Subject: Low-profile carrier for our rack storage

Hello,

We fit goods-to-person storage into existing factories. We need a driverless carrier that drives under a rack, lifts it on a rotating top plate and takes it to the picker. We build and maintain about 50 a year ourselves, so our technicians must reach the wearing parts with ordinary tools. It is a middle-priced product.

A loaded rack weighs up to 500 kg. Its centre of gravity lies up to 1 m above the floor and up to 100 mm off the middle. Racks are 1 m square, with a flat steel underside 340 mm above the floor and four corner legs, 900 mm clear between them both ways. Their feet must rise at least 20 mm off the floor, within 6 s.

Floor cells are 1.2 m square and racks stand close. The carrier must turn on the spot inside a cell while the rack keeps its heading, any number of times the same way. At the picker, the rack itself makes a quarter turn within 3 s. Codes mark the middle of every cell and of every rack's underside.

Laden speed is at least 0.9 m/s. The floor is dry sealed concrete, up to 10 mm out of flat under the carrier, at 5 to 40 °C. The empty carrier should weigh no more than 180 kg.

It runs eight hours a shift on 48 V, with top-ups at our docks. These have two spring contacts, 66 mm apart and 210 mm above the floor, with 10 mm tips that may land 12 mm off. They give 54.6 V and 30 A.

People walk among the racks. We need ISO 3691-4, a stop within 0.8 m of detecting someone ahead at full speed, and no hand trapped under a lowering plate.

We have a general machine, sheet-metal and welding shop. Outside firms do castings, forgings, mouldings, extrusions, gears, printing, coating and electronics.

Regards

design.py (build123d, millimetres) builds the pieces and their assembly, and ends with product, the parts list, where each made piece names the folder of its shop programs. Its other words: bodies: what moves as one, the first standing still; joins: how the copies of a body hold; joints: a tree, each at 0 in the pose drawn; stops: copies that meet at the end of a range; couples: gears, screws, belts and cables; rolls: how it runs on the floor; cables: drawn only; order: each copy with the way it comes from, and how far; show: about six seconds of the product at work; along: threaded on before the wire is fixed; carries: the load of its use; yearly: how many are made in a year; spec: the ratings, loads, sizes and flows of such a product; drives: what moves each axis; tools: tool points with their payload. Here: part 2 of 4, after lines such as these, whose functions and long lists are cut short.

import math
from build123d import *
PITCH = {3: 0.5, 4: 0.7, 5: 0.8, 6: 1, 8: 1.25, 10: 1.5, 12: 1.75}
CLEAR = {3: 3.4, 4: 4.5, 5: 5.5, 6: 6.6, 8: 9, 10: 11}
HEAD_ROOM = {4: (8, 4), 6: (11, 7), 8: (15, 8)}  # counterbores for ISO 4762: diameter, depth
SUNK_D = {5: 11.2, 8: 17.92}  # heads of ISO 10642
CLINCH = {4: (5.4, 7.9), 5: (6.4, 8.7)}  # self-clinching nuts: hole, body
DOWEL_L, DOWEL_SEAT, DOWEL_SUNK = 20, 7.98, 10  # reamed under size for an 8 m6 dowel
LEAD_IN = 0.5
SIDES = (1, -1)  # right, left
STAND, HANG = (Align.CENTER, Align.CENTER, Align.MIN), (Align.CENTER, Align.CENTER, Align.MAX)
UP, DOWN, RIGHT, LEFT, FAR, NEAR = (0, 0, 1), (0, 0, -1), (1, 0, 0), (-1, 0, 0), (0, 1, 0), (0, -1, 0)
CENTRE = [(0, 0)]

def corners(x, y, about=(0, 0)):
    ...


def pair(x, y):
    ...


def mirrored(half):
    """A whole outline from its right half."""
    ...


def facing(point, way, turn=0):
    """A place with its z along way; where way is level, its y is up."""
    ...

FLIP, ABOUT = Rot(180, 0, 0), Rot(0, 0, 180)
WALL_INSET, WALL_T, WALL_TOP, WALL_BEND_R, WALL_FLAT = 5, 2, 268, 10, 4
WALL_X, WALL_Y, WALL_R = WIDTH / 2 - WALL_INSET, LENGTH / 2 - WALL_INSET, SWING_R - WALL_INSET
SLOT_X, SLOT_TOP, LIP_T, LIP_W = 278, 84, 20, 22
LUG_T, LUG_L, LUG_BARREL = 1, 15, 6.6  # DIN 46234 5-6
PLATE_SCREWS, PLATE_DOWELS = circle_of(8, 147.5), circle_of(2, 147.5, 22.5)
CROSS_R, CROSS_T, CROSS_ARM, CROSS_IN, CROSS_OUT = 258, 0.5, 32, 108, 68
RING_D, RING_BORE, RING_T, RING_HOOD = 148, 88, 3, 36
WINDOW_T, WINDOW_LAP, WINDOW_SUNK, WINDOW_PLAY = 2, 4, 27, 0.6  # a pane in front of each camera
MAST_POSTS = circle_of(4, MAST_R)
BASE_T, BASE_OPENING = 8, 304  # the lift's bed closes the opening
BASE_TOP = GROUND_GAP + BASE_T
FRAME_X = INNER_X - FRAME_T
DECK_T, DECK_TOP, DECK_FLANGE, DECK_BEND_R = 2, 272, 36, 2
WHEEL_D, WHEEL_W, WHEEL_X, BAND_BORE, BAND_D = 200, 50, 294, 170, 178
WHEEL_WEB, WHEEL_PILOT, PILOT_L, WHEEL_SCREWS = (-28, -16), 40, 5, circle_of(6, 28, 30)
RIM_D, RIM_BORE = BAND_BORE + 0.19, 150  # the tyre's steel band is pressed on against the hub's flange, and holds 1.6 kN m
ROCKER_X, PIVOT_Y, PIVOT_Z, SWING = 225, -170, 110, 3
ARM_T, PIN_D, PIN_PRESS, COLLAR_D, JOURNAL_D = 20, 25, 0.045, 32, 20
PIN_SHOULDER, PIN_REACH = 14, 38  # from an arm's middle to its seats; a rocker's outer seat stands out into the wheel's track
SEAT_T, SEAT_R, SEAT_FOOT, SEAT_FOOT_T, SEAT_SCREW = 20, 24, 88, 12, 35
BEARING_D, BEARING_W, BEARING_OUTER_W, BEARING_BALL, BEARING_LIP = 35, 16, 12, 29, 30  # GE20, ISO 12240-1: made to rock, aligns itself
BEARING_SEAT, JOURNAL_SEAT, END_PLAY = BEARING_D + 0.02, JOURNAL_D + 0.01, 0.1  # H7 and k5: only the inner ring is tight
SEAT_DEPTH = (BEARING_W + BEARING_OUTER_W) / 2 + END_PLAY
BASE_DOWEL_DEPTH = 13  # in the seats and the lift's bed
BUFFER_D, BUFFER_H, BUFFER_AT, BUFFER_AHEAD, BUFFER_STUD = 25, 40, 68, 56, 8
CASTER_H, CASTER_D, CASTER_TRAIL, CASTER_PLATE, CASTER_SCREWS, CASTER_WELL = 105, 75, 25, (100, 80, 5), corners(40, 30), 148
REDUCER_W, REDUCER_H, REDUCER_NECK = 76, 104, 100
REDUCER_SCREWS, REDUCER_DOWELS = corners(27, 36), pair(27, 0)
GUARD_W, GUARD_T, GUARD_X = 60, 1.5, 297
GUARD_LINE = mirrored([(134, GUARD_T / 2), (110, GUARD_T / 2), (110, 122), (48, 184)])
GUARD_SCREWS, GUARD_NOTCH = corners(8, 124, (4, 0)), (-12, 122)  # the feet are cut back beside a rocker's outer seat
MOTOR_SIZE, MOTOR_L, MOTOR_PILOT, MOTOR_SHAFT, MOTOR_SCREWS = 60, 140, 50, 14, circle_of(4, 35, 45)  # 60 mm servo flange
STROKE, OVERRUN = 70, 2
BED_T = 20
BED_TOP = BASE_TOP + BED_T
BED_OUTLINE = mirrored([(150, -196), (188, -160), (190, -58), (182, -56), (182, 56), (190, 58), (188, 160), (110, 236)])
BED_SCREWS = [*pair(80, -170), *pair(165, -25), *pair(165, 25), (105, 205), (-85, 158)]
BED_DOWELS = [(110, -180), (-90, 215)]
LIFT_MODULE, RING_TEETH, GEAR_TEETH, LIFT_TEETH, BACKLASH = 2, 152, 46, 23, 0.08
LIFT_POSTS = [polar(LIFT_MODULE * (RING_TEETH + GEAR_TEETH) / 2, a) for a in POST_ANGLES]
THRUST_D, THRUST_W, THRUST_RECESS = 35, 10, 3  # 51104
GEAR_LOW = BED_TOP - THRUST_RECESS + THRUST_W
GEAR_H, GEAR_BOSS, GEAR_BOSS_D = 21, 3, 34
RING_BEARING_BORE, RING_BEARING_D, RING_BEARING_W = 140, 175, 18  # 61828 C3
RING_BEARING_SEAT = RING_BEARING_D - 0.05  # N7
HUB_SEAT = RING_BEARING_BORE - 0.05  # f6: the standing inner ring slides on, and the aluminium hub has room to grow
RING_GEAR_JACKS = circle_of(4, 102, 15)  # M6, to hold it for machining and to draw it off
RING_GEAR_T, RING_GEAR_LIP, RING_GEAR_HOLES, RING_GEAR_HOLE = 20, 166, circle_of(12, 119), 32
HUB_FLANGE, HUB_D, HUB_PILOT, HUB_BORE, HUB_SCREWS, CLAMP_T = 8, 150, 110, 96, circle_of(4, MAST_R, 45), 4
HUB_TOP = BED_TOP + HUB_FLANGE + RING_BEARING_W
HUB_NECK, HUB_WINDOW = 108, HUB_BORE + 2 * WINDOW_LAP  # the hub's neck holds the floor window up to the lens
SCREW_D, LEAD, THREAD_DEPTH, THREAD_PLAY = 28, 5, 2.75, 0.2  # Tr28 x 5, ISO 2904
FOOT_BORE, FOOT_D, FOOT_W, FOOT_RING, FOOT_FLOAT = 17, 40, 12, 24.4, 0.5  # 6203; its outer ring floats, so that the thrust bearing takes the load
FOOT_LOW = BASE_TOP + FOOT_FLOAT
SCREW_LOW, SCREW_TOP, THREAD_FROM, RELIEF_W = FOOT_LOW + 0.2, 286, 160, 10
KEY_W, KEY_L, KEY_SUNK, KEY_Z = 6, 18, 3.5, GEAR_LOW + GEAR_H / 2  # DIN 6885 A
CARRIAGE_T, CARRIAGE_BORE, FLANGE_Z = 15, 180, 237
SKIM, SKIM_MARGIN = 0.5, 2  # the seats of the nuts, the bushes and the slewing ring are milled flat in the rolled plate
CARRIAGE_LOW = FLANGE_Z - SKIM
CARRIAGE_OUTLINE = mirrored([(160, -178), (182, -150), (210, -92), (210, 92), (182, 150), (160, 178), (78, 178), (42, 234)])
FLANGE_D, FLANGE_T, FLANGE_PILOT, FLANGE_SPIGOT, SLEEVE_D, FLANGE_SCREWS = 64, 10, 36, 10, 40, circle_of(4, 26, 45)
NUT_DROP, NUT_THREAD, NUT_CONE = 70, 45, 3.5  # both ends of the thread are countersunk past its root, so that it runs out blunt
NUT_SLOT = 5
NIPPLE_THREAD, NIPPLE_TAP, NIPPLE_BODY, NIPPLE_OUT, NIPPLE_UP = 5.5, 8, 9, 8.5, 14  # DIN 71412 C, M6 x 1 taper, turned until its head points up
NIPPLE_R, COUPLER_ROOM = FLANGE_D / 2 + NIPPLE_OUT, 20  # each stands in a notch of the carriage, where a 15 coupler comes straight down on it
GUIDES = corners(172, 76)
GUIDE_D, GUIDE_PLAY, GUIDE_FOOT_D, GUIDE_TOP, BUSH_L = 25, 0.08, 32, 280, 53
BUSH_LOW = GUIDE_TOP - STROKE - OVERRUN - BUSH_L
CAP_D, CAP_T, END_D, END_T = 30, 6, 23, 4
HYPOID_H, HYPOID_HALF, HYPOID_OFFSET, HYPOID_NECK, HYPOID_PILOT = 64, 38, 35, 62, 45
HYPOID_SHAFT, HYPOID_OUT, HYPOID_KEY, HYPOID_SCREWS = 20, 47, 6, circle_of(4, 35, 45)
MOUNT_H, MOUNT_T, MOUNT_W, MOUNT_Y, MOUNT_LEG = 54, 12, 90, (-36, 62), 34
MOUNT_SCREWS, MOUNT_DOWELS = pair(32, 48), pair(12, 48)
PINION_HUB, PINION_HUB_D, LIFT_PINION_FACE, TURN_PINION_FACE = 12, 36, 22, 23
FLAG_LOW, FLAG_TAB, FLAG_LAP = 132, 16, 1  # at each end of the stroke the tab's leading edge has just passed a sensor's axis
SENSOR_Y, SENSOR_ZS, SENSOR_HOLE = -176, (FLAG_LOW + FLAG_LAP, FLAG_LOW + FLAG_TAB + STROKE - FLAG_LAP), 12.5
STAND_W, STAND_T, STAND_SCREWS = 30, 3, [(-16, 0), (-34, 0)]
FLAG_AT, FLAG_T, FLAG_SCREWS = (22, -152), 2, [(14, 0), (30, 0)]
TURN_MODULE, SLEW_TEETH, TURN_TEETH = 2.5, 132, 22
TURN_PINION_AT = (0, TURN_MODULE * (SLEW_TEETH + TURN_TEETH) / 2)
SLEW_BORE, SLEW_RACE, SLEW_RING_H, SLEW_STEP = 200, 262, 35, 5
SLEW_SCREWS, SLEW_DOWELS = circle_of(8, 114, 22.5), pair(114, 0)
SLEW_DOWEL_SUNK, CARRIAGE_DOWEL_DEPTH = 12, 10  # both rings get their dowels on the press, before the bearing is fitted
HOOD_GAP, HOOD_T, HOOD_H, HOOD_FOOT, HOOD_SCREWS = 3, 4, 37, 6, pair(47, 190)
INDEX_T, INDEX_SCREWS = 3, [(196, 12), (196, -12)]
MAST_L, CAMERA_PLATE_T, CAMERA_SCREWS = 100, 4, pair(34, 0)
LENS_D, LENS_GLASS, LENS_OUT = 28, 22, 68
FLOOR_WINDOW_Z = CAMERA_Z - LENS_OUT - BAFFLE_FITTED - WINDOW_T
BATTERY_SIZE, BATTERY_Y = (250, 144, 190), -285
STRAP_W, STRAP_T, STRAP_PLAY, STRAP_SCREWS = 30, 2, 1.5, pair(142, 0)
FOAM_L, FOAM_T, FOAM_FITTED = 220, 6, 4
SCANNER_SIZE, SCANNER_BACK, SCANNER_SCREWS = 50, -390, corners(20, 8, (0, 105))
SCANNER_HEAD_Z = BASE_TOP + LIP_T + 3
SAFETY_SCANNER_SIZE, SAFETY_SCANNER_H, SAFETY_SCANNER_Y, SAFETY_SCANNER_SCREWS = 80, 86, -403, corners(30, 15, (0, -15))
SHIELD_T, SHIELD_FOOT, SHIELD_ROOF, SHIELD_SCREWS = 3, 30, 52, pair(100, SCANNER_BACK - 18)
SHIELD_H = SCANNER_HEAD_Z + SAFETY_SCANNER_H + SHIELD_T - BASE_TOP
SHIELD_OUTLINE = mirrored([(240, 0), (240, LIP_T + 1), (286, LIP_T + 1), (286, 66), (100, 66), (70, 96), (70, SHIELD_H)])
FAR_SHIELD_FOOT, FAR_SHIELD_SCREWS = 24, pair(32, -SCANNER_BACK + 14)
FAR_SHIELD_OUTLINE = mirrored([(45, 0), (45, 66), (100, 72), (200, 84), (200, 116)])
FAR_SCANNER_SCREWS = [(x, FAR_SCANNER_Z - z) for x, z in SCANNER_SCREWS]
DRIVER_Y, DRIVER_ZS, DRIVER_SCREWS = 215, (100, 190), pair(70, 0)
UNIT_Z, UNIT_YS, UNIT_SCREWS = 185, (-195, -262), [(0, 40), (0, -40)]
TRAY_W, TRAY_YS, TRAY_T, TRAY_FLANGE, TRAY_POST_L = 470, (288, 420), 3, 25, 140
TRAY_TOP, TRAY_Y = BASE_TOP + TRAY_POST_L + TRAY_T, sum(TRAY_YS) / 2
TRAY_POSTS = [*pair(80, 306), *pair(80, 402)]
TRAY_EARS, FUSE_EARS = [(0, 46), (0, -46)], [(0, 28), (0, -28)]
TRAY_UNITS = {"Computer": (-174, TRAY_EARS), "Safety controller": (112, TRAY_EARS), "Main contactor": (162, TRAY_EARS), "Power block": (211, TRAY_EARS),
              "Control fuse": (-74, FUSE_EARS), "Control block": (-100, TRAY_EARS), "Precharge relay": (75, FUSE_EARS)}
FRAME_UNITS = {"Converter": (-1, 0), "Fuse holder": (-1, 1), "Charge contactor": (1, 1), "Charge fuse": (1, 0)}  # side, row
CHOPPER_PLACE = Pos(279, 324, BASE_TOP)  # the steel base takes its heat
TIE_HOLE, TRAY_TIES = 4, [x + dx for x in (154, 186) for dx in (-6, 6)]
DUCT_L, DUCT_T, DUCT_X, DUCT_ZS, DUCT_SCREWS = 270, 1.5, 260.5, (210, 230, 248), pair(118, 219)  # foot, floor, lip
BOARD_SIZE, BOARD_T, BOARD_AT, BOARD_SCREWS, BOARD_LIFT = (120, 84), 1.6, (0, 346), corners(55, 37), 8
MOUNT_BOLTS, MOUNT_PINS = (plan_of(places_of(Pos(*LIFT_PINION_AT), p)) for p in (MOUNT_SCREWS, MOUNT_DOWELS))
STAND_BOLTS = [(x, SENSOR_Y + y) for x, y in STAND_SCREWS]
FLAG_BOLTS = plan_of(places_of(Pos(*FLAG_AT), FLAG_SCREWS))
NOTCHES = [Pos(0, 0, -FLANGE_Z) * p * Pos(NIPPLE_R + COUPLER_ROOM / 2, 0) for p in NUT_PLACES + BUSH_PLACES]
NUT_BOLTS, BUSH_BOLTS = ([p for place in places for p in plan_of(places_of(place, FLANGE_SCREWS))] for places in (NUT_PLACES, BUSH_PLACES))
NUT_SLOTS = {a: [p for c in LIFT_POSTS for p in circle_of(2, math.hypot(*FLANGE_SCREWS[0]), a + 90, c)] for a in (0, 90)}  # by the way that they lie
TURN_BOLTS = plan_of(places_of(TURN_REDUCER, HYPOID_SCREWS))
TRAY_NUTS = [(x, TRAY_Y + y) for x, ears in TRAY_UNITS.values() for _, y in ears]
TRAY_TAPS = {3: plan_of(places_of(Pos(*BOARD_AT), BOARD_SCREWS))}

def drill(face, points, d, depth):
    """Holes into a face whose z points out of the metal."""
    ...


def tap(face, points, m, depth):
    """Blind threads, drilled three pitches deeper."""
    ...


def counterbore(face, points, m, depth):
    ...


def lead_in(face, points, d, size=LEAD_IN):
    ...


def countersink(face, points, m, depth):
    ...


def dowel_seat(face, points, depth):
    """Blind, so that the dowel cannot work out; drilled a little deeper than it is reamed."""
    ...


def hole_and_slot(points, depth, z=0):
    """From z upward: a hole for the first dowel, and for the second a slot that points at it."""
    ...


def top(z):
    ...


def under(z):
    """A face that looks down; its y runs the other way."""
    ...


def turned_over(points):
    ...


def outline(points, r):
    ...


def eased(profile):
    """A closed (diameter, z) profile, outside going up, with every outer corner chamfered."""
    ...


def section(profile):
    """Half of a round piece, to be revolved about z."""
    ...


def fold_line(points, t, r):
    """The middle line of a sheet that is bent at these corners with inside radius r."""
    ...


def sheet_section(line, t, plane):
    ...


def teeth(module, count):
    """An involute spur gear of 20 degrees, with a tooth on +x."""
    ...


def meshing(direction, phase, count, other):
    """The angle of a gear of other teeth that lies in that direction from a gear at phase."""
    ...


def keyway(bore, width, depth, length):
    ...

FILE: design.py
def pin_profile(reach):
    """A journal, the seat of the arm, the collar that the arm is pressed against, and a second journal."""
    low, high, seat = -PIN_SHOULDER - BEARING_W, reach + BEARING_W, PIN_D + PIN_PRESS
    return eased([(0, low), (JOURNAL_SEAT, low), (JOURNAL_SEAT, -PIN_SHOULDER), (seat, -PIN_SHOULDER), (seat, ARM_T / 2), (COLLAR_D, ARM_T / 2),
                  (COLLAR_D, reach), (JOURNAL_SEAT, reach), (JOURNAL_SEAT, high), (0, high)])


def make_pivot_pin():
    with BuildPart() as part:
        revolve(section(pin_profile(PIN_REACH)), Axis.Z)
    return part.part


def make_beam_pin():
    with BuildPart() as part:
        revolve(section(pin_profile(PIN_SHOULDER)), Axis.Z)
    return part.part


SEAT_LOW = BASE_TOP - PIVOT_Z
SEAT_OUTLINE = mirrored([(SEAT_FOOT / 2, SEAT_LOW - 10), (SEAT_FOOT / 2, SEAT_LOW + SEAT_FOOT_T), (SEAT_R, SEAT_LOW + SEAT_FOOT_T), (SEAT_R, SEAT_R - 10), (SEAT_R - 10, SEAT_R)])
SEAT_SOLE = Pos(0, SEAT_LOW, SEAT_T / 2) * Rot(90, 0, 0)


def seat_plan(stock=0):
    """The seat's outline, with any stock under its foot."""
    with BuildSketch() as sketch:
        add(outline(SEAT_OUTLINE, 4))
        with Locations((0, SEAT_LOW - stock)):
            Rectangle(2 * SEAT_FOOT, 2 * PIVOT_Z, align=(Align.CENTER, Align.MIN), mode=Mode.INTERSECT)
    return sketch.sketch


def make_bearing_seat():
    """Its foot is milled, and a dowel right under the bore places it on the base."""
    with BuildPart() as part:
        extrude(seat_plan(), SEAT_T)
        drill(top(SEAT_T), CENTRE, BEARING_LIP, SEAT_T)
        drill(top(SEAT_T), CENTRE, BEARING_SEAT, SEAT_DEPTH)
        lead_in(top(SEAT_T), CENTRE, BEARING_SEAT)
        drill(SEAT_SOLE, pair(SEAT_SCREW, 0), CLEAR[8], SEAT_FOOT_T)
        drill(SEAT_SOLE, CENTRE, 8, BASE_DOWEL_DEPTH)
    return part.part


HUB_PROFILE = eased([(WHEEL_PILOT, WHEEL_WEB[0]), (BAND_D, WHEEL_WEB[0]), (BAND_D, -WHEEL_W / 2), (RIM_D, -WHEEL_W / 2), (RIM_D, WHEEL_W / 2), (RIM_BORE, WHEEL_W / 2),
                     (RIM_BORE, WHEEL_WEB[1]), (WHEEL_PILOT, WHEEL_WEB[1])])


def make_wheel_hub():
    with BuildPart() as part:
        revolve(section(HUB_PROFILE), Axis.Z)
        drill(top(WHEEL_WEB[1]), WHEEL_SCREWS, CLEAR[8], WHEEL_W)
    return part.part


def guard_line():
    return fold_line(GUARD_LINE, GUARD_T, GUARD_T)


def make_wheel_guard():
    with BuildPart() as part:
        extrude(sheet_section(guard_line(), GUARD_T, Plane.YZ), GUARD_W / 2, both=True)
        with BuildSketch(), Locations(*[(GUARD_NOTCH[0] - GUARD_W / 2, s * (GUARD_NOTCH[1] + GUARD_W / 2)) for s in SIDES]):
            RectangleRounded(GUARD_W, GUARD_W, 3)
        extrude(amount=GUARD_T, mode=Mode.SUBTRACT)
        drill(top(GUARD_T), GUARD_SCREWS, CLEAR[5], GUARD_T)
    return part.part


# ================================================================ lift
THRUST_SEAT, SCREW_PASS, INNER_RELIEF = THRUST_D + 0.2, 23, 0.5
FOOT_SEAT, FOOT_DEPTH = FOOT_D + 0.02, FOOT_W + 2 * FOOT_FLOAT  # G7


def make_lift_bed():
    with BuildPart() as part:
        extrude(outline(BED_OUTLINE, 3), BED_T)
        drill(top(BED_T), CENTRE, HUB_PILOT, BED_T)
        lead_in(top(BED_T), CENTRE, HUB_PILOT)
        drill(top(BED_T), LIFT_POSTS, SCREW_PASS, BED_T)
        drill(top(BED_T), LIFT_POSTS, THRUST_SEAT, THRUST_RECESS)
        lead_in(top(BED_T), LIFT_POSTS, THRUST_SEAT)
        drill(under(0), LIFT_POSTS, FOOT_SEAT, FOOT_DEPTH)
        drill(under(0), LIFT_POSTS, FOOT_RING + 4, FOOT_DEPTH + INNER_RELIEF)
        lead_in(under(0), LIFT_POSTS, FOOT_SEAT)
        drill(top(BED_T), GUIDES, JOURNAL_D, BED_T)
        lead_in(top(BED_T), GUIDES, JOURNAL_D)
        counterbore(top(BED_T), BED_SCREWS, 8, BED_T)
        drill(top(BED_T), MOUNT_BOLTS, CLEAR[8], BED_T)
        dowel_seat(top(BED_T), MOUNT_PINS, DOWEL_SUNK)
        hole_and_slot(BED_DOWELS, BASE_DOWEL_DEPTH)
        drill(top(BED_T), HUB_SCREWS + STAND_BOLTS, 5, BED_T)
    return part.part


HUB_H, HUB_LEDGE, HUB_THREAD, HUB_SPIGOT = HUB_TOP - BED_TOP, FLOOR_WINDOW_Z - BED_TOP, 12, 5
GEAR_HUB_PROFILE = eased([(HUB_BORE, -HUB_SPIGOT), (HUB_PILOT - 0.1, -HUB_SPIGOT), (HUB_PILOT - 0.1, 0), (HUB_D, 0), (HUB_D, HUB_FLANGE), (HUB_SEAT, HUB_FLANGE),
                          (HUB_SEAT, HUB_H), (HUB_NECK, HUB_H), (HUB_NECK, HUB_LEDGE + WINDOW_T), (HUB_WINDOW, HUB_LEDGE + WINDOW_T), (HUB_WINDOW, HUB_LEDGE),
                          (HUB_BORE, HUB_LEDGE)])


def make_gear_hub():
    with BuildPart() as part:
        revolve(section(GEAR_HUB_PROFILE), Axis.Z)
        drill(top(HUB_H), HUB_SCREWS, CLEAR[5], HUB_H)
        tap(top(HUB_H), MAST_POSTS, 5, HUB_THREAD)
    return part.part


def make_clamp_ring():
    with BuildPart() as part:
        Cylinder(HUB_D / 2, CLAMP_T, align=STAND)
        drill(top(CLAMP_T), CENTRE, HUB_NECK + 1, CLAMP_T)
        drill(top(CLAMP_T), HUB_SCREWS + MAST_POSTS, CLEAR[5], CLAMP_T)
    return part.part


def make_ring_gear():
    with BuildPart() as part:
        extrude(teeth(LIFT_MODULE, RING_TEETH), RING_GEAR_T)
        drill(top(RING_GEAR_T), CENTRE, RING_GEAR_LIP, RING_GEAR_T)
        drill(top(RING_GEAR_T), RING_GEAR_HOLES, RING_GEAR_HOLE, RING_GEAR_T)
        drill(top(RING_GEAR_T), RING_GEAR_JACKS, 6, RING_GEAR_T)
        drill(under(0), CENTRE, RING_BEARING_SEAT, RING_BEARING_W)
        lead_in(under(0), CENTRE, RING_BEARING_SEAT)
    return part.part


def gear_blank(module, count, bore, boss, boss_d, height):
    """The profile of a gear with its boss below."""
    tip, c = module * (count + 2), LEAD_IN
    return [(bore + 2 * c, 0), (boss_d - 2 * c, 0), (boss_d, c), (boss_d, boss), (tip, boss), (tip, height), (bore + 2 * c, height), (bore, height - c), (bore, c)]


def keyed_gear(module, count, bore, boss, boss_d, height, key, key_depth):
    with BuildPart() as part:
        revolve(section([(min(d, boss_d), z) for d, z in gear_blank(module, count, bore, boss, boss_d, height) if z != boss]), Axis.Z)
        with BuildSketch(Plane.XY.offset(boss)):
            add(teeth(module, count))
            Circle(boss_d / 2 - 1, mode=Mode.SUBTRACT)
        extrude(amount=height - boss)
        keyway(bore, key, key_depth, height)
    return part.part


SCREW_GEAR = (LIFT_MODULE, GEAR_TEETH, JOURNAL_D, GEAR_BOSS, GEAR_BOSS_D, GEAR_H, KEY_W, 2.8)  # keyways to DIN 6885
LIFT_PINION = (LIFT_MODULE, LIFT_TEETH, HYPOID_SHAFT, PINION_HUB, PINION_HUB_D, PINION_HUB + LIFT_PINION_FACE, HYPOID_KEY, 2.8)
TURN_PINION = (TURN_MODULE, TURN_TEETH, HYPOID_SHAFT, PINION_HUB, PINION_HUB_D, PINION_HUB + TURN_PINION_FACE, HYPOID_KEY, 2.8)
SET_SCREW_PLACE = facing((0, PINION_HUB_D / 2, PINION_HUB / 2), FAR)


def make_screw_gear():
    return keyed_gear(*SCREW_GEAR)


def pinion(sizes):
    with BuildPart() as part:
        add(keyed_gear(*sizes))
        drill(SET_SCREW_PLACE, CENTRE, 6, PINION_HUB_D / 2)
    return part.part


def make_lift_pinion():
    return pinion(LIFT_PINION)


def make_turn_pinion():
    return pinion(TURN_PINION)


def thread_groove(d_open, d_floor, z):
    """One turn of the groove of a trapezoidal thread, from its open side to its floor; its middle starts on +x at z."""
    pitch_d, flank = SCREW_D - LEAD / 2, math.tan(math.radians(15))
    way = 1 if d_open > d_floor else -1
    half = lambda d: LEAD / 4 + THREAD_PLAY / 4 + way * (d - pitch_d) / 2 * flank
    shape = Face(Wire.make_polygon([(d / 2, 0, z + s * half(d)) for d, s in ((d_open, -1), (d_open, 1), (d_floor, 1), (d_floor, -1))]))
    return Solid.sweep(shape, Wire([Edge.make_helix(LEAD, LEAD, pitch_d / 2, center=(0, 0, z))]), is_frenet=True)


SCREW_L, SCREW_SHOULDER, RELIEF_D, END_THREAD = SCREW_TOP - SCREW_LOW, GEAR_LOW + GEAR_H - SCREW_LOW, 22, 16
THREAD_LOW = THREAD_FROM - SCREW_LOW
FOOT_STEP, GEAR_SEAT = FOOT_LOW + FOOT_W - SCREW_LOW, JOURNAL_D - 0.02
SCREW_PROFILE = [(0, 0), (FOOT_BORE - 1, 0), (FOOT_BORE, LEAD_IN), (FOOT_BORE, FOOT_STEP), (GEAR_SEAT - 0.6, FOOT_STEP), (GEAR_SEAT, FOOT_STEP + 0.3),
                 (GEAR_SEAT, SCREW_SHOULDER), (SCREW_D - 1, SCREW_SHOULDER), (SCREW_D, SCREW_SHOULDER + LEAD_IN),
                 (SCREW_D, THREAD_LOW - RELIEF_W), (RELIEF_D, THREAD_LOW - RELIEF_W), (RELIEF_D, THREAD_LOW), (SCREW_D, THREAD_LOW),
                 (SCREW_D, SCREW_L - 3), (RELIEF_D, SCREW_L), (0, SCREW_L)]


def make_lift_screw():
    with BuildPart() as part:
        revolve(section(SCREW_PROFILE), Axis.Z)
        tap(under(0), CENTRE, 6, END_THREAD)
        with BuildSketch(Plane(facing((JOURNAL_D / 2, 0, KEY_Z - SCREW_LOW), RIGHT))):
            SlotOverall(KEY_L, KEY_W, rotation=90)
        extrude(amount=-KEY_SUNK, mode=Mode.SUBTRACT)
        turn = thread_groove(SCREW_D + 1, SCREW_D - 2 * THREAD_DEPTH, THREAD_LOW - LEAD)
        for k in range(math.ceil((SCREW_L - THREAD_LOW) / LEAD) + 2):
            add(Pos(0, 0, k * LEAD) * turn, mode=Mode.SUBTRACT, clean=False)
    return part.part


def flanged_profile(drop, bore, working, relief, cone=0):
    """A bronze sleeve that hangs under the carriage by its flange; only its lower part bears, and the relief above that holds its grease."""
    mouth = [(bore, cone - drop), (relief, -drop)] if cone else [(bore, -drop)]
    return eased([*mouth, (SLEEVE_D, -drop), (SLEEVE_D, -FLANGE_T), (FLANGE_D, -FLANGE_T), (FLANGE_D, 0), (FLANGE_PILOT - 0.1, 0),
                  (FLANGE_PILOT - 0.1, FLANGE_SPIGOT), (relief, FLANGE_SPIGOT), (relief, working + cone - drop), (bore, working - drop)])


NUT_PROFILE = flanged_profile(NUT_DROP, SCREW_D - LEAD, NUT_THREAD, SCREW_D - LEAD + 2 * NUT_CONE, NUT_CONE)
BUSH_PROFILE = flanged_profile(FLANGE_Z - BUSH_LOW, GUIDE_D, BUSH_L, CAP_D + 1)
SCREW_TURN = meshing(0, 0, RING_TEETH, GEAR_TEETH)
NUT_GROOVE_Z = (THREAD_FROM + LEAD / 2 - FLANGE_Z + NUT_DROP - LEAD * SCREW_TURN / 360) % LEAD - NUT_DROP - 2 * LEAD
NIPPLE_PLACE = facing((FLANGE_D / 2, 0, -FLANGE_T / 2), RIGHT)


def flange_holes():
    """The four threads, and the grease way from the nipple to the relief."""
    drill(top(0), FLANGE_SCREWS, 6, FLANGE_T)
    drill(NIPPLE_PLACE, CENTRE, 6, NIPPLE_TAP)
    drill(NIPPLE_PLACE, CENTRE, 6 - PITCH[6], FLANGE_D / 2)


def make_lift_nut():
    with BuildPart() as part:
        revolve(section(NUT_PROFILE), Axis.Z)
        flange_holes()
        turn = thread_groove(SCREW_D - LEAD - 1, SCREW_D + 0.5, NUT_GROOVE_Z)
        for k in range(NUT_THREAD // LEAD + 3):
            add(Pos(0, 0, k * LEAD) * turn, mode=Mode.SUBTRACT, clean=False)
    return part.part


def make_guide_bush():
    with BuildPart() as part:
        revolve(section(BUSH_PROFILE), Axis.Z)
        flange_holes()
    return part.part


POST_LOW, POST_STEP, POST_TOP = 0.5 - BED_T, BUSH_LOW - OVERRUN - BED_TOP, GUIDE_TOP - BED_TOP
POST_PROFILE = eased([(0, POST_LOW), (JOURNAL_D - 0.04, POST_LOW), (JOURNAL_D - 0.04, 0), (GUIDE_FOOT_D, 0), (GUIDE_FOOT_D, POST_STEP),
                      (GUIDE_D - GUIDE_PLAY, POST_STEP), (GUIDE_D - GUIDE_PLAY, POST_TOP), (0, POST_TOP)])


def make_guide_post():
    with BuildPart() as part:
        revolve(section(POST_PROFILE), Axis.Z)
        tap(under(POST_LOW), CENTRE, 8, END_THREAD)
        tap(top(POST_TOP), CENTRE, 8, END_THREAD)
    return part.part


def make_post_washer():
    """Draws a post into the bed; on top of the post it is the lift's upper stop."""
    with BuildPart() as part:
        Cylinder(CAP_D / 2, CAP_T, align=STAND)
        countersink(top(CAP_T), CENTRE, 8, CAP_T)
    return part.part


def make_screw_washer():
    with BuildPart() as part:
        Cylinder(END_D / 2, END_T, align=STAND)
        drill(top(END_T), CENTRE, CLEAR[6], END_T)
    return part.part


MOUNT_THREAD, MOUNT_DOWEL_DEPTH = 18, 12


def make_motor_mount():
    with BuildPart() as part:
        with Locations((0, sum(MOUNT_Y) / 2)):
            Box(MOUNT_W, MOUNT_Y[1] - MOUNT_Y[0], MOUNT_H, align=STAND)
        with Locations((0, MOUNT_LEG)):
            Box(MOUNT_W, MOUNT_W, MOUNT_H - MOUNT_T, align=(Align.CENTER, Align.MAX, Align.MIN), mode=Mode.SUBTRACT)
        drill(top(MOUNT_H), CENTRE, HYPOID_PILOT, MOUNT_T)
        lead_in(top(MOUNT_H), CENTRE, HYPOID_PILOT)
        counterbore(under(MOUNT_H - MOUNT_T), HYPOID_SCREWS, 6, MOUNT_T)
        tap(under(0), turned_over(MOUNT_SCREWS), 8, MOUNT_THREAD)
        hole_and_slot(MOUNT_DOWELS, MOUNT_DOWEL_DEPTH)  # the hole lies on the gears' line of centres, and so sets their mesh
    return part.part


CARRIAGE_TAPS = {8: SLEW_SCREWS, 5: INDEX_SCREWS + FLAG_BOLTS + HOOD_SCREWS}


def carriage_plan():
    with BuildSketch() as sketch:
        add(outline(CARRIAGE_OUTLINE, 20))
        with Locations(*NOTCHES):
            SlotCenterToCenter(COUPLER_ROOM, COUPLER_ROOM, mode=Mode.SUBTRACT)
    return sketch.sketch


def make_carriage():
    with BuildPart() as part:
        extrude(carriage_plan(), CARRIAGE_T)
        face = top(CARRIAGE_T)
        drill(face, CENTRE, CARRIAGE_BORE, CARRIAGE_T)
        drill(face, CENTRE, SLEW_RACE + SKIM_MARGIN, SKIM)
        drill(under(0), LIFT_POSTS + GUIDES, FLANGE_D + SKIM_MARGIN, SKIM)
        drill(face, LIFT_POSTS + GUIDES, FLANGE_PILOT, CARRIAGE_T)
        drill(face, [TURN_PINION_AT], HYPOID_PILOT, CARRIAGE_T)
        counterbore(face, BUSH_BOLTS + TURN_BOLTS, 6, CARRIAGE_T)
        for width, depth in ((CLEAR[6], CARRIAGE_T), HEAD_ROOM[6]):
            with BuildSketch(Plane.XY.offset(CARRIAGE_T)):
                for angle, points in NUT_SLOTS.items():
                    with Locations(*points):
                        SlotCenterToCenter(NUT_SLOT, width, rotation=angle)
            extrude(amount=-depth, mode=Mode.SUBTRACT)
        hole_and_slot(SLEW_DOWELS, CARRIAGE_DOWEL_DEPTH, CARRIAGE_T - SKIM - CARRIAGE_DOWEL_DEPTH)
        for m, points in CARRIAGE_TAPS.items():
            drill(face, points, m, CARRIAGE_T)
    return part.part


def stand_line():
    return fold_line([(-44, STAND_T / 2), (STAND_T / 2, STAND_T / 2), (STAND_T / 2, SENSOR_ZS[1] + 14 - BED_TOP)], STAND_T, STAND_T)


def make_sensor_stand():
    with BuildPart() as part:
        extrude(sheet_section(stand_line(), STAND_T, Plane.XZ), STAND_W / 2, both=True)
        drill(top(STAND_T), STAND_SCREWS, CLEAR[5], STAND_T)
        drill(facing((STAND_T, 0, -BED_TOP), RIGHT), [(0, z) for z in SENSOR_ZS], SENSOR_HOLE, STAND_T)
    return part.part


FLAG_DROP, FLAG_W = CARRIAGE_LOW - FLAG_LOW, 20


def flag_line():
    return fold_line([(40, -FLAG_T / 2), (-FLAG_T / 2, -FLAG_T / 2), (-FLAG_T / 2, -FLAG_DROP)], FLAG_T, FLAG_T)


def make_lift_flag():
    with BuildPart() as part:
        extrude(sheet_section(flag_line(), FLAG_T, Plane.XZ), FLAG_W / 2, both=True)
        with Locations((-FLAG_T, 0, -FLAG_DROP)):
            Box(FLAG_T, FLAG_AT[1] - SENSOR_Y + 8, FLAG_TAB, align=(Align.MIN, Align.MAX, Align.MIN))
        drill(top(0), FLAG_SCREWS, CLEAR[5], FLAG_T)
    return part.part


def make_pinion_guard():
    """Keeps fingers out of the turntable's mesh while the plate is raised."""
    inside = TURN_MODULE * (TURN_TEETH + 2) / 2 + HOOD_GAP
    with BuildPart() as part:
        with Locations(TURN_PINION_AT):
            Cylinder(inside + HOOD_T, HOOD_H, align=STAND)
        with BuildSketch(), Locations((0, HOOD_SCREWS[0][1])):
            SlotCenterToCenter(2 * HOOD_SCREWS[0][0], 16)
        extrude(amount=HOOD_FOOT)
        drill(top(HOOD_H), [TURN_PINION_AT], 2 * inside, HOOD_H)
        drill(top(HOOD_H), CENTRE, TURN_MODULE * (SLEW_TEETH + 2) + 2 * HOOD_GAP, HOOD_H)
        fillet(part.edges().filter_by(Axis.Z).group_by(Axis.Y)[0], 1)
        drill(top(HOOD_FOOT), HOOD_SCREWS, CLEAR[5], HOOD_FOOT)
    return part.part


def make_index_bracket():
    with BuildPart() as part:
        extrude(outline([(186, -21), (212, -21), (222, -15), (CROSS_R + 15, -15), (CROSS_R + 15, 15), (222, 15), (212, 21), (186, 21)], 4), INDEX_T)
        drill(top(INDEX_T), INDEX_SCREWS, CLEAR[5], INDEX_T)
        drill(top(INDEX_T), [(CROSS_R, 0)], SENSOR_HOLE, INDEX_T)
    return part.part


# ================================================================ carriers of the electrics
CAMERA_TAPS = CAMERA_SCREWS + [(y, x) for x, y in CAMERA_SCREWS]


def make_camera_plate():
    with BuildPart() as part:
        Cylinder(RING_D / 2, CAMERA_PLATE_T, align=STAND)
        drill(top(CAMERA_PLATE_T), MAST_POSTS, CLEAR[5], CAMERA_PLATE_T)
        drill(top(CAMERA_PLATE_T), CAMERA_TAPS, 4, CAMERA_PLATE_T)
    return part.part


def strap_line():
    x, z = BATTERY_SIZE[0] / 2 + STRAP_PLAY + STRAP_T / 2, BATTERY_SIZE[2] + FOAM_FITTED + STRAP_T / 2
    return fold_line(mirrored([(x + 24, STRAP_T / 2), (x, STRAP_T / 2), (x, z)]), STRAP_T, STRAP_T)


def make_battery_strap():
    with BuildPart() as part:
        extrude(sheet_section(strap_line(), STRAP_T, Plane.XZ), STRAP_W / 2, both=True)
        drill(top(STRAP_T), STRAP_SCREWS, CLEAR[6], STRAP_T)
    return part.part


def shield_line():
    y, z = SCANNER_BACK + SHIELD_T / 2, SHIELD_H - SHIELD_T / 2
    return fold_line([(SCANNER_BACK - SHIELD_FOOT, SHIELD_T / 2), (y, SHIELD_T / 2), (y, z), (SCANNER_BACK - SHIELD_ROOF, z)], SHIELD_T, SHIELD_T)

def make_scanner_bracket():
    """Closes the back of the slot; the safety scanner hangs from its roof, in a window that runs through the upper bend."""
    with BuildPart() as part:
        extrude(sheet_section(shield_line(), SHIELD_T, Plane.YZ), WALL_X, both=True)
        with BuildSketch(Plane.XZ):
            Polygon(*SHIELD_OUTLINE, align=None)
        extrude(amount=WALL_Y, both=True, mode=Mode.INTERSECT)
        with BuildSketch():  # the foot's corners keep clear of the lip
            Polygon(*mirrored([(146, SCANNER_BACK - SHIELD_ROOF), (SHIELD_OUTLINE[0][0], SCANNER_BACK - 5), (WALL_X, SCANNER_BACK - 5), (WALL_X, 0)]), align=None)
        extrude(amount=WALL_TOP, mode=Mode.INTERSECT)
        drill(top(SHIELD_T), SHIELD_SCREWS, CLEAR[6], SHIELD_T)
        with Locations((0, SCANNER_BACK, LIP_T)):
            Box(SAFETY_SCANNER_SIZE + 2, 4 * SHIELD_T, SHIELD_H, align=STAND, mode=Mode.SUBTRACT)
        drill(Pos(0, SAFETY_SCANNER_Y, SHIELD_H), SAFETY_SCANNER_SCREWS, CLEAR[4], SHIELD_T)
    return part.part


def far_shield_line():
    y = -SCANNER_BACK - SHIELD_T / 2
    return fold_line([(FAR_SHIELD_FOOT - SCANNER_BACK, SHIELD_T / 2), (y, SHIELD_T / 2), (y, FAR_SHIELD_OUTLINE[4][1])], SHIELD_T, SHIELD_T + 1)


def make_far_bracket():
    """Carries the far scanner; its wings close the back of the slot above the castors."""
    with BuildPart() as part:
        extrude(sheet_section(far_shield_line(), SHIELD_T, Plane.YZ), WALL_X, both=True)
        with BuildSketch(Plane.XZ):
            Polygon(*FAR_SHIELD_OUTLINE, align=None)
        extrude(amount=WALL_Y, both=True, mode=Mode.INTERSECT)
        drill(top(SHIELD_T), FAR_SHIELD_SCREWS, CLEAR[6], SHIELD_T)
        drill(facing((0, -SCANNER_BACK, -BASE_TOP), FAR), FAR_SCANNER_SCREWS, CLEAR[3], SHIELD_T)
    return part.part


def tray_line():
    (near, far), z = (TRAY_YS[0] + TRAY_T / 2, TRAY_YS[1] - TRAY_T / 2), -TRAY_T / 2
    return fold_line([(near, -TRAY_FLANGE), (near, z), (far, z), (far, -TRAY_FLANGE)], TRAY_T, TRAY_T + 1)


def make_tray():
    with BuildPart() as part:
        extrude(sheet_section(tray_line(), TRAY_T, Plane.YZ), TRAY_W / 2, both=True)
        drill(top(0), TRAY_POSTS, CLEAR[8], TRAY_T)
        drill(top(0), TRAY_NUTS, CLINCH[4][0], TRAY_T)
        drill(facing((0, TRAY_YS[0], 0), NEAR), [(x, 7 - TRAY_FLANGE) for x in TRAY_TIES], TIE_HOLE, TRAY_T)
        for m, points in TRAY_TAPS.items():
            drill(top(0), points, m, TRAY_T)
    return part.part


def duct_line():
    foot, floor, lip = DUCT_ZS
    x, y, z = FRAME_X - DUCT_T / 2, DUCT_X + DUCT_T / 2, floor + DUCT_T / 2
    return fold_line([(x, foot), (x, z), (y, z), (y, lip)], DUCT_T, DUCT_T)


def make_cable_duct():
    """Carries the harness over a wheel; the index sensor rises through its notch."""
    with BuildPart() as part:
        extrude(sheet_section(duct_line(), DUCT_T, Plane.XZ), DUCT_L / 2, both=True)
        with BuildSketch(), Locations((CROSS_R, 0)):
            RectangleRounded(38, 40, 5)
        extrude(amount=DECK_TOP, mode=Mode.SUBTRACT)
        drill(facing((FRAME_X, 0, 0), RIGHT), DUCT_SCREWS, CLEAR[4], DUCT_T)
        drill(top(DUCT_ZS[1] + DUCT_T), [(x, y) for x in (274, 298, 322) for y in (-120, -45, 45, 120)], TIE_HOLE, DUCT_T)
        drill(facing((DUCT_X, 0, 0), LEFT), [*pair(25, 241), *pair(35, 241)], TIE_HOLE, DUCT_T)
    return part.part


def make_io_board():
    with BuildPart() as part:
        with BuildSketch():
            Rectangle(*BOARD_SIZE)
        extrude(amount=BOARD_T)
        drill(top(BOARD_T), BOARD_SCREWS, 3.2, BOARD_T)
    return part.part


# ================================================================ standard parts
KEY_SIZE = {3: 2.5, 4: 3, 5: 4, 6: 5, 8: 6, 10: 8}


def hexagon(face, across, depth, mode):
    with BuildSketch(Plane(face)) as sketch:
        RegularPolygon(across / 2, 6, major_radius=False)
    extrude(sketch.sketch, depth, mode=mode)


def screw(head, m, length, key, socket):
    with BuildPart() as part:
        revolve(section([(0, -length), (m - 1, -length), (m, 0.5 - length), *head, (0, head[-1][1])]), Axis.Z)
        hexagon(top(head[-1][1]), key, -socket, Mode.SUBTRACT)
    return part.part


def make_cap_screw(m, length):
    d = {3: 5.5, 4: 7, 5: 8.5, 6: 10, 8: 13, 10: 16}[m]
    return screw([(m, 0), (d, 0), (d, 0.9 * m), (0.9 * d, m)], m, length, KEY_SIZE[m], 0.55 * m)


def make_button_screw(m, length):
    d, h, key = {4: (7.6, 2.2, 2.5), 5: (9.5, 2.75, 3), 6: (10.5, 3.3, 4), 8: (14, 4.4, 5)}[m]
    return screw([(m, 0), (d, 0), (d, 0.15 * h), (0.9 * d, 0.4 * h), (0.43 * d, h)], m, length, key, 0.6 * h)


def make_sunk_screw(m, length):
    return screw([(m, (m - SUNK_D[m]) / 2), (SUNK_D[m], 0)], m, length, {5: 3, 8: 5}[m], 0.44 * m)


def make_set_screw(m, length):
    return screw([(m, 0)], m, length, 3, 3)


def round_part(profile):
    with BuildPart() as part:
        revolve(section(profile), Axis.Z)
    return part.part


def tube(bore, d, low, high):
    return round_part([(bore, low), (d, low), (d, high), (bore, high)])


def make_dowel():
    return round_part([(0, 0), (6.4, 0), (8, 0.8), (8, DOWEL_L - 0.8), (6.4, DOWEL_L), (0, DOWEL_L)])


def make_nut(m, across, height):
    with BuildPart() as part:
        hexagon(top(0), across, height, Mode.ADD)
        drill(top(height), CENTRE, m, height)
    return part.part


def make_clinch_nut(m):
    hole, d = CLINCH[m]
    return round_part([(m, -0.9), (hole, -0.9), (hole, 0), (d, 0), (d, 2), (m, 2)])


def make_spacer(m, across, length, stud):
    with BuildPart() as part:
        hexagon(top(0), across, length, Mode.ADD)
        Cylinder(m / 2, stud, align=HANG)
        drill(top(length), CENTRE, m, min(2.5 * m, length - 1))
    return part.part


def make_key():
    with BuildPart() as part:
        with BuildSketch():
            SlotOverall(KEY_L, KEY_W, rotation=90)
        extrude(amount=KEY_W)
    return part.part


def make_bearing_outer():
    with BuildPart() as part:
        Cylinder(BEARING_D / 2, BEARING_OUTER_W)
        Sphere(BEARING_BALL / 2 + 0.05, rotation=(0, 0, 90), mode=Mode.SUBTRACT)
    return part.part


def make_bearing_inner():
    with BuildPart() as part:
        Cylinder(BEARING_D / 2, BEARING_W)
        Sphere(BEARING_BALL / 2, mode=Mode.INTERSECT)
        drill(top(BEARING_W / 2), CENTRE, JOURNAL_D, BEARING_W)
    return part.part


def make_nipple():
    """Its head points along +y."""
    head = [(0, -NIPPLE_UP), (6.5, -NIPPLE_UP), (6.5, -7.5), (4.5, -6), (4.5, -4.5), (6.5, -3), (6.5, -2), (4, 0), (0, 0)]
    with BuildPart() as part:
        with BuildSketch(Plane.XY.offset(NIPPLE_OUT)):
            Polygon(*[(d / 2, NIPPLE_UP + y) for d, y in head], align=None)
        revolve(axis=Axis((0, 0, NIPPLE_OUT), FAR))
        Box(NIPPLE_BODY, NIPPLE_BODY, NIPPLE_OUT + 4, align=STAND)
        Cylinder(3, NIPPLE_THREAD, align=HANG)
    return part.part


def make_cable_lug():
    """Its barrel points along +x."""
    with BuildPart() as part:
        Cylinder(5, LUG_T, align=STAND)
        Box(LUG_L, 5, LUG_T, align=(Align.MIN, Align.CENTER, Align.MIN))
        with Locations(facing((LUG_L, 0, LUG_BARREL / 2), RIGHT)):
            Cylinder(LUG_BARREL / 2, 9, align=HANG)
        drill(top(LUG_T), CENTRE, 5.3, LUG_T)
    return part.part


def make_buffer():
    return round_part([(0, -BASE_T), (BUFFER_STUD, -BASE_T), (BUFFER_STUD, 0), (BUFFER_D, 0), (BUFFER_D, BUFFER_H), (0, BUFFER_H)])


def make_battery_foam():
    with BuildPart() as part:
        Box(FOAM_L, STRAP_W, FOAM_T, align=STAND)
    return part.part


def make_tyre():
    with BuildPart() as part:
        Cylinder(WHEEL_D / 2, WHEEL_W)
        fillet(part.edges().filter_by(GeomType.CIRCLE), 5)
        drill(top(WHEEL_W / 2), CENTRE, BAND_D, WHEEL_W)
    return part.part


# ================================================================ bought units
MOTOR_PLUGS, PLUG_TOP = (-92, -124), MOTOR_SIZE / 2 + 14  # power with brake, encoder


def make_servo_motor():
    with BuildPart() as part:
        with BuildSketch():
            RectangleRounded(MOTOR_SIZE, MOTOR_SIZE, 4)
        extrude(amount=-MOTOR_L)
        with BuildSketch(Plane.XY.offset(-8)), Locations(*corners(27, 27)):
            RectangleRounded(15, 15, 5)
        extrude(amount=-MOTOR_L, mode=Mode.SUBTRACT)
        Cylinder(MOTOR_PILOT / 2, 3, align=STAND)
        with Locations(*[(0, PLUG_TOP, z) for z in MOTOR_PLUGS]):
            Box(20, 14, 18, align=(Align.CENTER, Align.MAX, Align.CENTER))
        drill(top(0), MOTOR_SCREWS, CLEAR[5], 8)
        drill(top(3), CENTRE, MOTOR_SHAFT + 0.1, 128)
        drill(top(-15), CENTRE, 30.4, 56)
    return part.part


def make_servo_rotor():
    with BuildPart() as part:
        revolve(section([(0, -124), (MOTOR_SHAFT, -124), (MOTOR_SHAFT, -70.9), (30, -70.9), (30, -15.1), (MOTOR_SHAFT, -15.1), (MOTOR_SHAFT, 30), (0, 30)]), Axis.Z)
        with Locations((0, 0, 8)):
            Box(MOTOR_SHAFT / 2 + 2, 5, 20, align=(Align.MIN, Align.CENTER, Align.MIN))
    return part.part


INPUT_PROFILE = [(MOTOR_SHAFT, 5), (24, 5), (24, 36), (16, 36), (16, 84), (0, 84), (0, 30), (MOTOR_SHAFT, 30)]


def make_reducer_input():
    """The clamping hub and input shaft, measured from the motor's flange."""
    with BuildPart() as part:
        revolve(section(INPUT_PROFILE), Axis.Z)
        keyway(MOTOR_SHAFT, 5, 2.3, 30)
    return part.part


def motor_adapter(place, depth):
    """The square neck of a reducer, with the servo's pilot, threads and the room for the input."""
    with Locations(place):
        Box(MOTOR_SIZE, MOTOR_SIZE, depth, align=STAND)
    face = place * FLIP
    drill(face, CENTRE, MOTOR_PILOT, 4)
    drill(face, MOTOR_SCREWS, 5, 12)
    drill(face, CENTRE, 24.2, 36.1)
    drill(face, CENTRE, 16.2, 84.5)


TRAVEL_MOTOR = facing((0, REDUCER_NECK, 0), NEAR)
HYPOID_MOTOR = facing((HYPOID_NECK, HYPOID_OFFSET, -HYPOID_H / 2), LEFT)
OUTPUT_FACE = WHEEL_X + WHEEL_WEB[0] - ROCKER_X


def make_travel_reducer():
    """Its output points along +x, its motor lies along +y."""
    with BuildPart() as part:
        Box(REDUCER_W, REDUCER_H, REDUCER_H)
        fillet(part.edges().filter_by(Axis.X), 6)
        Cylinder(45, OUTPUT_FACE - 1.5, rotation=(0, 90, 0), align=STAND)
        Cylinder(28, REDUCER_NECK - 20, rotation=(-90, 0, 0), align=STAND)
        motor_adapter(TRAVEL_MOTOR, 22)
        drill(facing((OUTPUT_FACE, 0, 0), RIGHT), CENTRE, 72.2, 24.1)
        drill(facing((OUTPUT_FACE, 0, 0), RIGHT), CENTRE, 30.2, OUTPUT_FACE + 30.5)
        drill(facing((-12, 0, 0), RIGHT), CENTRE, 56.2, 10.2)
        for face in (top(REDUCER_H / 2), under(-REDUCER_H / 2)):
            drill(face, REDUCER_SCREWS, 10, 16)
            drill(face, REDUCER_DOWELS, 8, 10)
    return part.part


def make_travel_output():
    with BuildPart() as part:
        revolve(section([(0, -30), (30, -30), (30, -22.1), (56, -22.1), (56, -12.1), (30, -12.1), (30, OUTPUT_FACE - 24), (72, OUTPUT_FACE - 24), (72, OUTPUT_FACE),
                         (WHEEL_PILOT - 0.05, OUTPUT_FACE), (WHEEL_PILOT - 0.05, OUTPUT_FACE + PILOT_L), (0, OUTPUT_FACE + PILOT_L)]), Axis.Z)
        drill(top(OUTPUT_FACE), WHEEL_SCREWS, 8, 16)
    return part.part


def make_hypoid_reducer():
    """Its output points up from the mounting face, its motor lies along +x."""
    with BuildPart() as part:
        extrude(outline(mirrored([(HYPOID_HALF, -HYPOID_HALF), (HYPOID_HALF, HYPOID_OFFSET + MOTOR_SIZE / 2)]), 6), -HYPOID_H)
        Cylinder(HYPOID_PILOT / 2 - 0.025, 3, align=STAND)
        motor_adapter(HYPOID_MOTOR, HYPOID_NECK - HYPOID_HALF + 6)
        drill(top(3), CENTRE, HYPOID_SHAFT + 0.1, 60)
        drill(top(-21.9), CENTRE, 52.2, 20.2)
        drill(top(0), HYPOID_SCREWS, 6, 14)
    return part.part


def make_hypoid_output():
    with BuildPart() as part:
        revolve(section([(0, -56), (HYPOID_SHAFT, -56), (HYPOID_SHAFT, -42), (52, -42), (52, -22), (HYPOID_SHAFT, -22), (HYPOID_SHAFT, HYPOID_OUT), (0, HYPOID_OUT)]), Axis.Z)
        with Locations((0, 0, 18)):
            Box(HYPOID_SHAFT / 2 + 2.5, HYPOID_KEY, 28, align=(Align.MIN, Align.CENTER, Align.MIN))
    return part.part


def make_slewing_inner():
    with BuildPart() as part:
        revolve(section([(SLEW_BORE, 0), (SLEW_RACE, 0), (SLEW_RACE, 14), (SLEW_RACE + 12, 20), (SLEW_RACE, 26), (SLEW_RACE, SLEW_RING_H), (SLEW_BORE, SLEW_RING_H)]), Axis.Z)
        counterbore(top(SLEW_RING_H), SLEW_SCREWS, 8, SLEW_RING_H)
        drill(under(0), SLEW_DOWELS, 8, SLEW_DOWEL_SUNK)
    return part.part


def make_slewing_outer():
    race, high = SLEW_RACE + 0.2, SLEW_STEP + SLEW_RING_H
    with BuildPart() as part:
        revolve(section([(race, SLEW_STEP), (312, SLEW_STEP), (312, high), (race, high), (race, 26), (race + 12, 20), (race, 14)]), Axis.Z)
        with BuildSketch(Plane.XY.offset(12)):
            add(teeth(TURN_MODULE, SLEW_TEETH))
            Circle(150, mode=Mode.SUBTRACT)
        extrude(amount=25)
        drill(top(high), PLATE_SCREWS, 8, 18)
        drill(top(high), PLATE_DOWELS, 8, SLEW_DOWEL_SUNK)
    return part.part


CASTER_AXLE = (0, CASTER_TRAIL, CASTER_D / 2 - CASTER_H)


def make_caster_plate():
    with BuildPart() as part:
        with BuildSketch():
            RectangleRounded(*CASTER_PLATE[:2], 8)
        extrude(amount=-CASTER_PLATE[2])
        revolve(section([(0, -24), (28, -24), (28, -20.1), (16, -20.1), (16, -12), (66, -12), (66, -4), (0, -4)]), Axis.Z)
        drill(top(0), CASTER_SCREWS, CLEAR[8], CASTER_PLATE[2])
    return part.part


def make_caster_fork():
    _, y, z = CASTER_AXLE
    with BuildPart() as part:
        with BuildSketch(Plane.YZ):
            add(outline([(-19, -15), (y - 12, z - 12), (y + 14, z - 12), (y + 14, z + 8), (19, -15)], 3))
        extrude(amount=30, both=True)
        Box(52, CASTER_WELL, 2 * CASTER_H, mode=Mode.SUBTRACT)
        revolve(section([(16.1, -20), (72, -20), (72, -12.05), (16.1, -12.05)]), Axis.Z)
        with Locations(CASTER_AXLE):
            Cylinder(6, 66, rotation=(0, 90, 0))
    return part.part


def make_caster_wheel():
    half = [(20, 3), (CASTER_D - 6, 3), (CASTER_D, 6), (CASTER_D, 22), (CASTER_D - 6, 25), (20, 25), (20, 25.9), (12.1, 25.9)]
    return round_part([*((d, -z) for d, z in reversed(half)), *half])


PLUG_H, EAR_T = 8, 4


def unit(size, ears, plugs, plug=(10, 10, PLUG_H)):
    """A cased electrical unit on a flange with two ears, with its plugs on top."""
    with BuildPart() as part:
        Box(*size, align=STAND)
        Box(max(size[0], 2 * ears[0][0] + 10), max(size[1], 2 * ears[0][1] + 10), EAR_T, align=STAND)
        with Locations(*[(x, y, size[2]) for x, y in plugs.values()]):
            Box(*plug, align=STAND)
        drill(top(EAR_T), ears, CLEAR[4], EAR_T)
    return part.part


def grid(xs, ys, *names):
    """Named plugs in rows, in the order of ys."""
    return dict(zip(names, ((x, y) for y in ys for x in xs)))


DRIVER_SIZE, DRIVER_PLUG, DRIVER_PLUGS = (128, 76, 34), (14, 24, 12), [(x, 0) for x in range(-54, 55, 18)]
DRIVER_PLUG_NAMES = ("bus 1", "brake", "motor", "encoder", "logic", "bus 2", "supply")  # from near to far on both sides
UNITS = {  # size, ears, plugs
    "Computer": ((120, 78, 40), TRAY_EARS, grid(range(-51, 52, 17), [-25], "bus", "near scanner", "shelf camera", "floor camera", "far scanner", "supply", "board")),
    "Safety controller": ((44, 78, 45), TRAY_EARS, grid((-15, 0, 15), (-30, -10, 10, 30), "supply", "far scanner", "near scanner", "board", "bus", "precharge",
                                                        "left stop", "release", "edge", "contactor", "reset", "right stop")),
    "Main contactor": ((44, 64, 45), TRAY_EARS, {"out": (10, 22), "in": (10, -20), "coil": (-14, 1), "precharge out": (-14, 22), "precharge in": (-14, -20)}),
    "Precharge relay": ((22, 44, 30), FUSE_EARS, grid([0], (-15, 0, 15), "in", "coil", "out")),
    "Power block": ((38, 78, 28), TRAY_EARS, grid((-11, 11), (-30, -10, 10, 30), "driver 3", "driver 4", "driver 2", "driver 1", "minus", "plus", "chopper", "service")),
    "Brake chopper": ((58, 66, 40), UNIT_SCREWS, grid([-15], (20, -20), "supply", "ready")),
    "Control block": ((24, 78, 28), TRAY_EARS, grid((-6, 6), range(-32, 33, 16), "driver 3", "driver 4", "driver 2", "driver 1", "computer", "safety", "in", "board", "release")),
    "Converter": ((58, 66, 40), UNIT_SCREWS, {"plus": (15, 20), "minus": (-15, 20), "out": (15, -20)}),
    "Fuse holder": ((40, 66, 30), UNIT_SCREWS, grid([0], (20, -20), "in", "out")),
    "Charge contactor": ((44, 64, 45), UNIT_SCREWS, {"in": (0, 22), "out": (0, -20), "coil": (-14, 1)}),
    "Charge fuse": ((40, 66, 30), UNIT_SCREWS, grid([0], (20, -20), "out", "in")),
    "Control fuse": ((16, 44, 24), FUSE_EARS, grid([0], (14, -14), "in", "out")),
}
UNIT_PLACES = {**{name: Pos(x, TRAY_Y, TRAY_TOP) for name, (x, _) in TRAY_UNITS.items()},
               **{name: facing((s * FRAME_X, UNIT_YS[row], UNIT_Z), (-s, 0, 0)) for name, (s, row) in FRAME_UNITS.items()}, "Brake chopper": CHOPPER_PLACE}
STEEL_MOUNTED = [*FRAME_UNITS, "Brake chopper"]
BATTERY_PLUGS = {"drive": (-80, -28, 54), "charge": (45, -28, 36), "data": (95, -28, 18)}  # keyed and touch-proof: x, y, width
BATTERY_POLES = {"low minus": ("drive", -18), "plus": ("drive", 0), "minus": ("drive", 18), "charge minus": ("charge", -9), "charge plus": ("charge", 9), "data": ("data", 0)}
HANDLE_W, HANDLE_OUT, HANDLE_D, HANDLE_Z = 110, 24, 8, 135


def make_driver():
    return unit(DRIVER_SIZE, DRIVER_SCREWS, dict(zip(DRIVER_PLUG_NAMES, DRIVER_PLUGS)), DRIVER_PLUG)


MOTION_PLUGS = {name: facing((x, -UNITS["Safety controller"][0][1] / 2 - PLUG_H, z), NEAR)
                for name, (x, z) in grid((-15, 15), (17, 35), "left wheel", "right wheel", "chopper", "sensing ring").items()}


def make_safety_controller():
    """The plugs of its speed monitor and of two more inputs are on its near end."""
    with BuildPart() as part:
        add(unit(*UNITS["Safety controller"]))
        with Locations(*MOTION_PLUGS.values()):
            Box(10, 10, PLUG_H, align=HANG)
    return part.part


def make_battery():
    face = -BATTERY_SIZE[1] / 2
    with BuildPart() as part:
        Box(*BATTERY_SIZE, align=STAND)
        fillet(part.edges().filter_by(Axis.Y).group_by(Axis.Z)[-1], 4)
        for x, y, width in BATTERY_PLUGS.values():
            with Locations((x, y, BATTERY_SIZE[2])):
                Box(width, 18, PLUG_H, align=STAND)
        with BuildLine(Plane.XY.offset(HANDLE_Z)):
            FilletPolyline(*mirrored([(HANDLE_W / 2, face), (HANDLE_W / 2, face - HANDLE_OUT)]), radius=10)
        with BuildSketch(Plane(facing((HANDLE_W / 2, face, HANDLE_Z), NEAR))):
            Circle(HANDLE_D / 2)
        sweep()
    return part.part


CAMERA_PLUG = (14, 30, 22)


def make_camera():
    with BuildPart() as part:
        Box(44, 44, 50, align=STAND)
        Box(80, 20, 3, align=STAND)
        Cylinder(LENS_D / 2, LENS_OUT, align=STAND)
        with Locations(CAMERA_PLUG):
            Box(10, 8, 10, align=(Align.CENTER, Align.MAX, Align.CENTER))
        drill(top(LENS_OUT), CENTRE, LENS_GLASS, 2)
        drill(top(3), CAMERA_SCREWS, CLEAR[4], 3)
    return part.part


SCANNER_H = 70
SCANNER_TOP = SCANNER_HEAD_Z + SCANNER_H
SCANNER_PLUGS = [(x, y, SCANNER_TOP + 6) for x, y in pair(13, -14)]


def make_scanner():
    """Drawn head down, and turned over in its place to stand head up; y = 0 is its back."""
    with BuildPart() as part:
        with Locations((0, -SCANNER_SIZE / 2, SLOT_TOP)):
            Box(SCANNER_SIZE, SCANNER_SIZE, SCANNER_TOP - SLOT_TOP, align=STAND)
            Cone(20, 24, SLOT_TOP - SCANNER_HEAD_Z, align=HANG)
        with Locations(*SCANNER_PLUGS):
            Cylinder(6, 6, align=HANG)
        drill(facing((0, 0, 0), FAR), SCANNER_SCREWS, 3, 7)
    return part.part


SAFETY_SCANNER_PLUGS = [facing((s * (SAFETY_SCANNER_SIZE / 2 + 6), 30, -16), (s, 0, 0)) for s in SIDES]


def make_safety_scanner():
    """Hangs head down from its base at z = 0."""
    head = SLOT_TOP - SCANNER_HEAD_Z
    with BuildPart() as part:
        with BuildSketch():
            RectangleRounded(SAFETY_SCANNER_SIZE, SAFETY_SCANNER_SIZE, 3)
        extrude(amount=head - SAFETY_SCANNER_H)
        with Locations(top(-SAFETY_SCANNER_H)):
            Cone(31, 37, head, align=STAND)
        with Locations(*SAFETY_SCANNER_PLUGS):
            Cylinder(6, 6, align=HANG)
        drill(top(0), SAFETY_SCANNER_SCREWS, 4, 9)
    return part.part


SONAR_L, PROX_L, STOP_L, SOUNDER_L = 36, 50, 46, 20
RESET_L, SOCKET_L, RELEASE_L, EDGE_LEAD_L, EDGE_THREAD = 28, 52, 22, 6, 8
SWITCH_POLES = {"in": (16, 0, -48), "out": (-16, 0, -48), "controls": (0, 18, -48), "service": (0, -18, -48)}  # "service" is one with "in", "controls" with "out"
RELEASE_POLES = grid((-9, 9), (-9, 9), "right brake", "left brake", "safety", "supply")


def make_sonar():
    return round_part([(0, -SONAR_L), (12, -SONAR_L), (12, 0), (16, 0), (16, 2), (14, 3), (7, 3), (7, 1.5), (0, 1.5)])


def make_stop_button():
    return round_part([(0, -STOP_L), (21, -STOP_L), (21, -16), (22, -16), (22, 0), (30, 0), (30, 8), (22, 10), (22, 15), (40, 15), (40, 22), (32, 27), (0, 29)])


def make_main_switch():
    with BuildPart() as part:
        Box(54, 54, 40, align=HANG)
        Cylinder(11, 14, align=STAND)
        Box(6, 19, 30, align=STAND)
        with Locations(*SWITCH_POLES.values()):
            Cylinder(5, 8, align=STAND)
    return part.part


def make_reset_button():
    return round_part([(0, -RESET_L), (21, -RESET_L), (21, -16), (22, -16), (22, 0), (29, 0), (29, 6), (24, 6), (24, 4), (0, 4)])
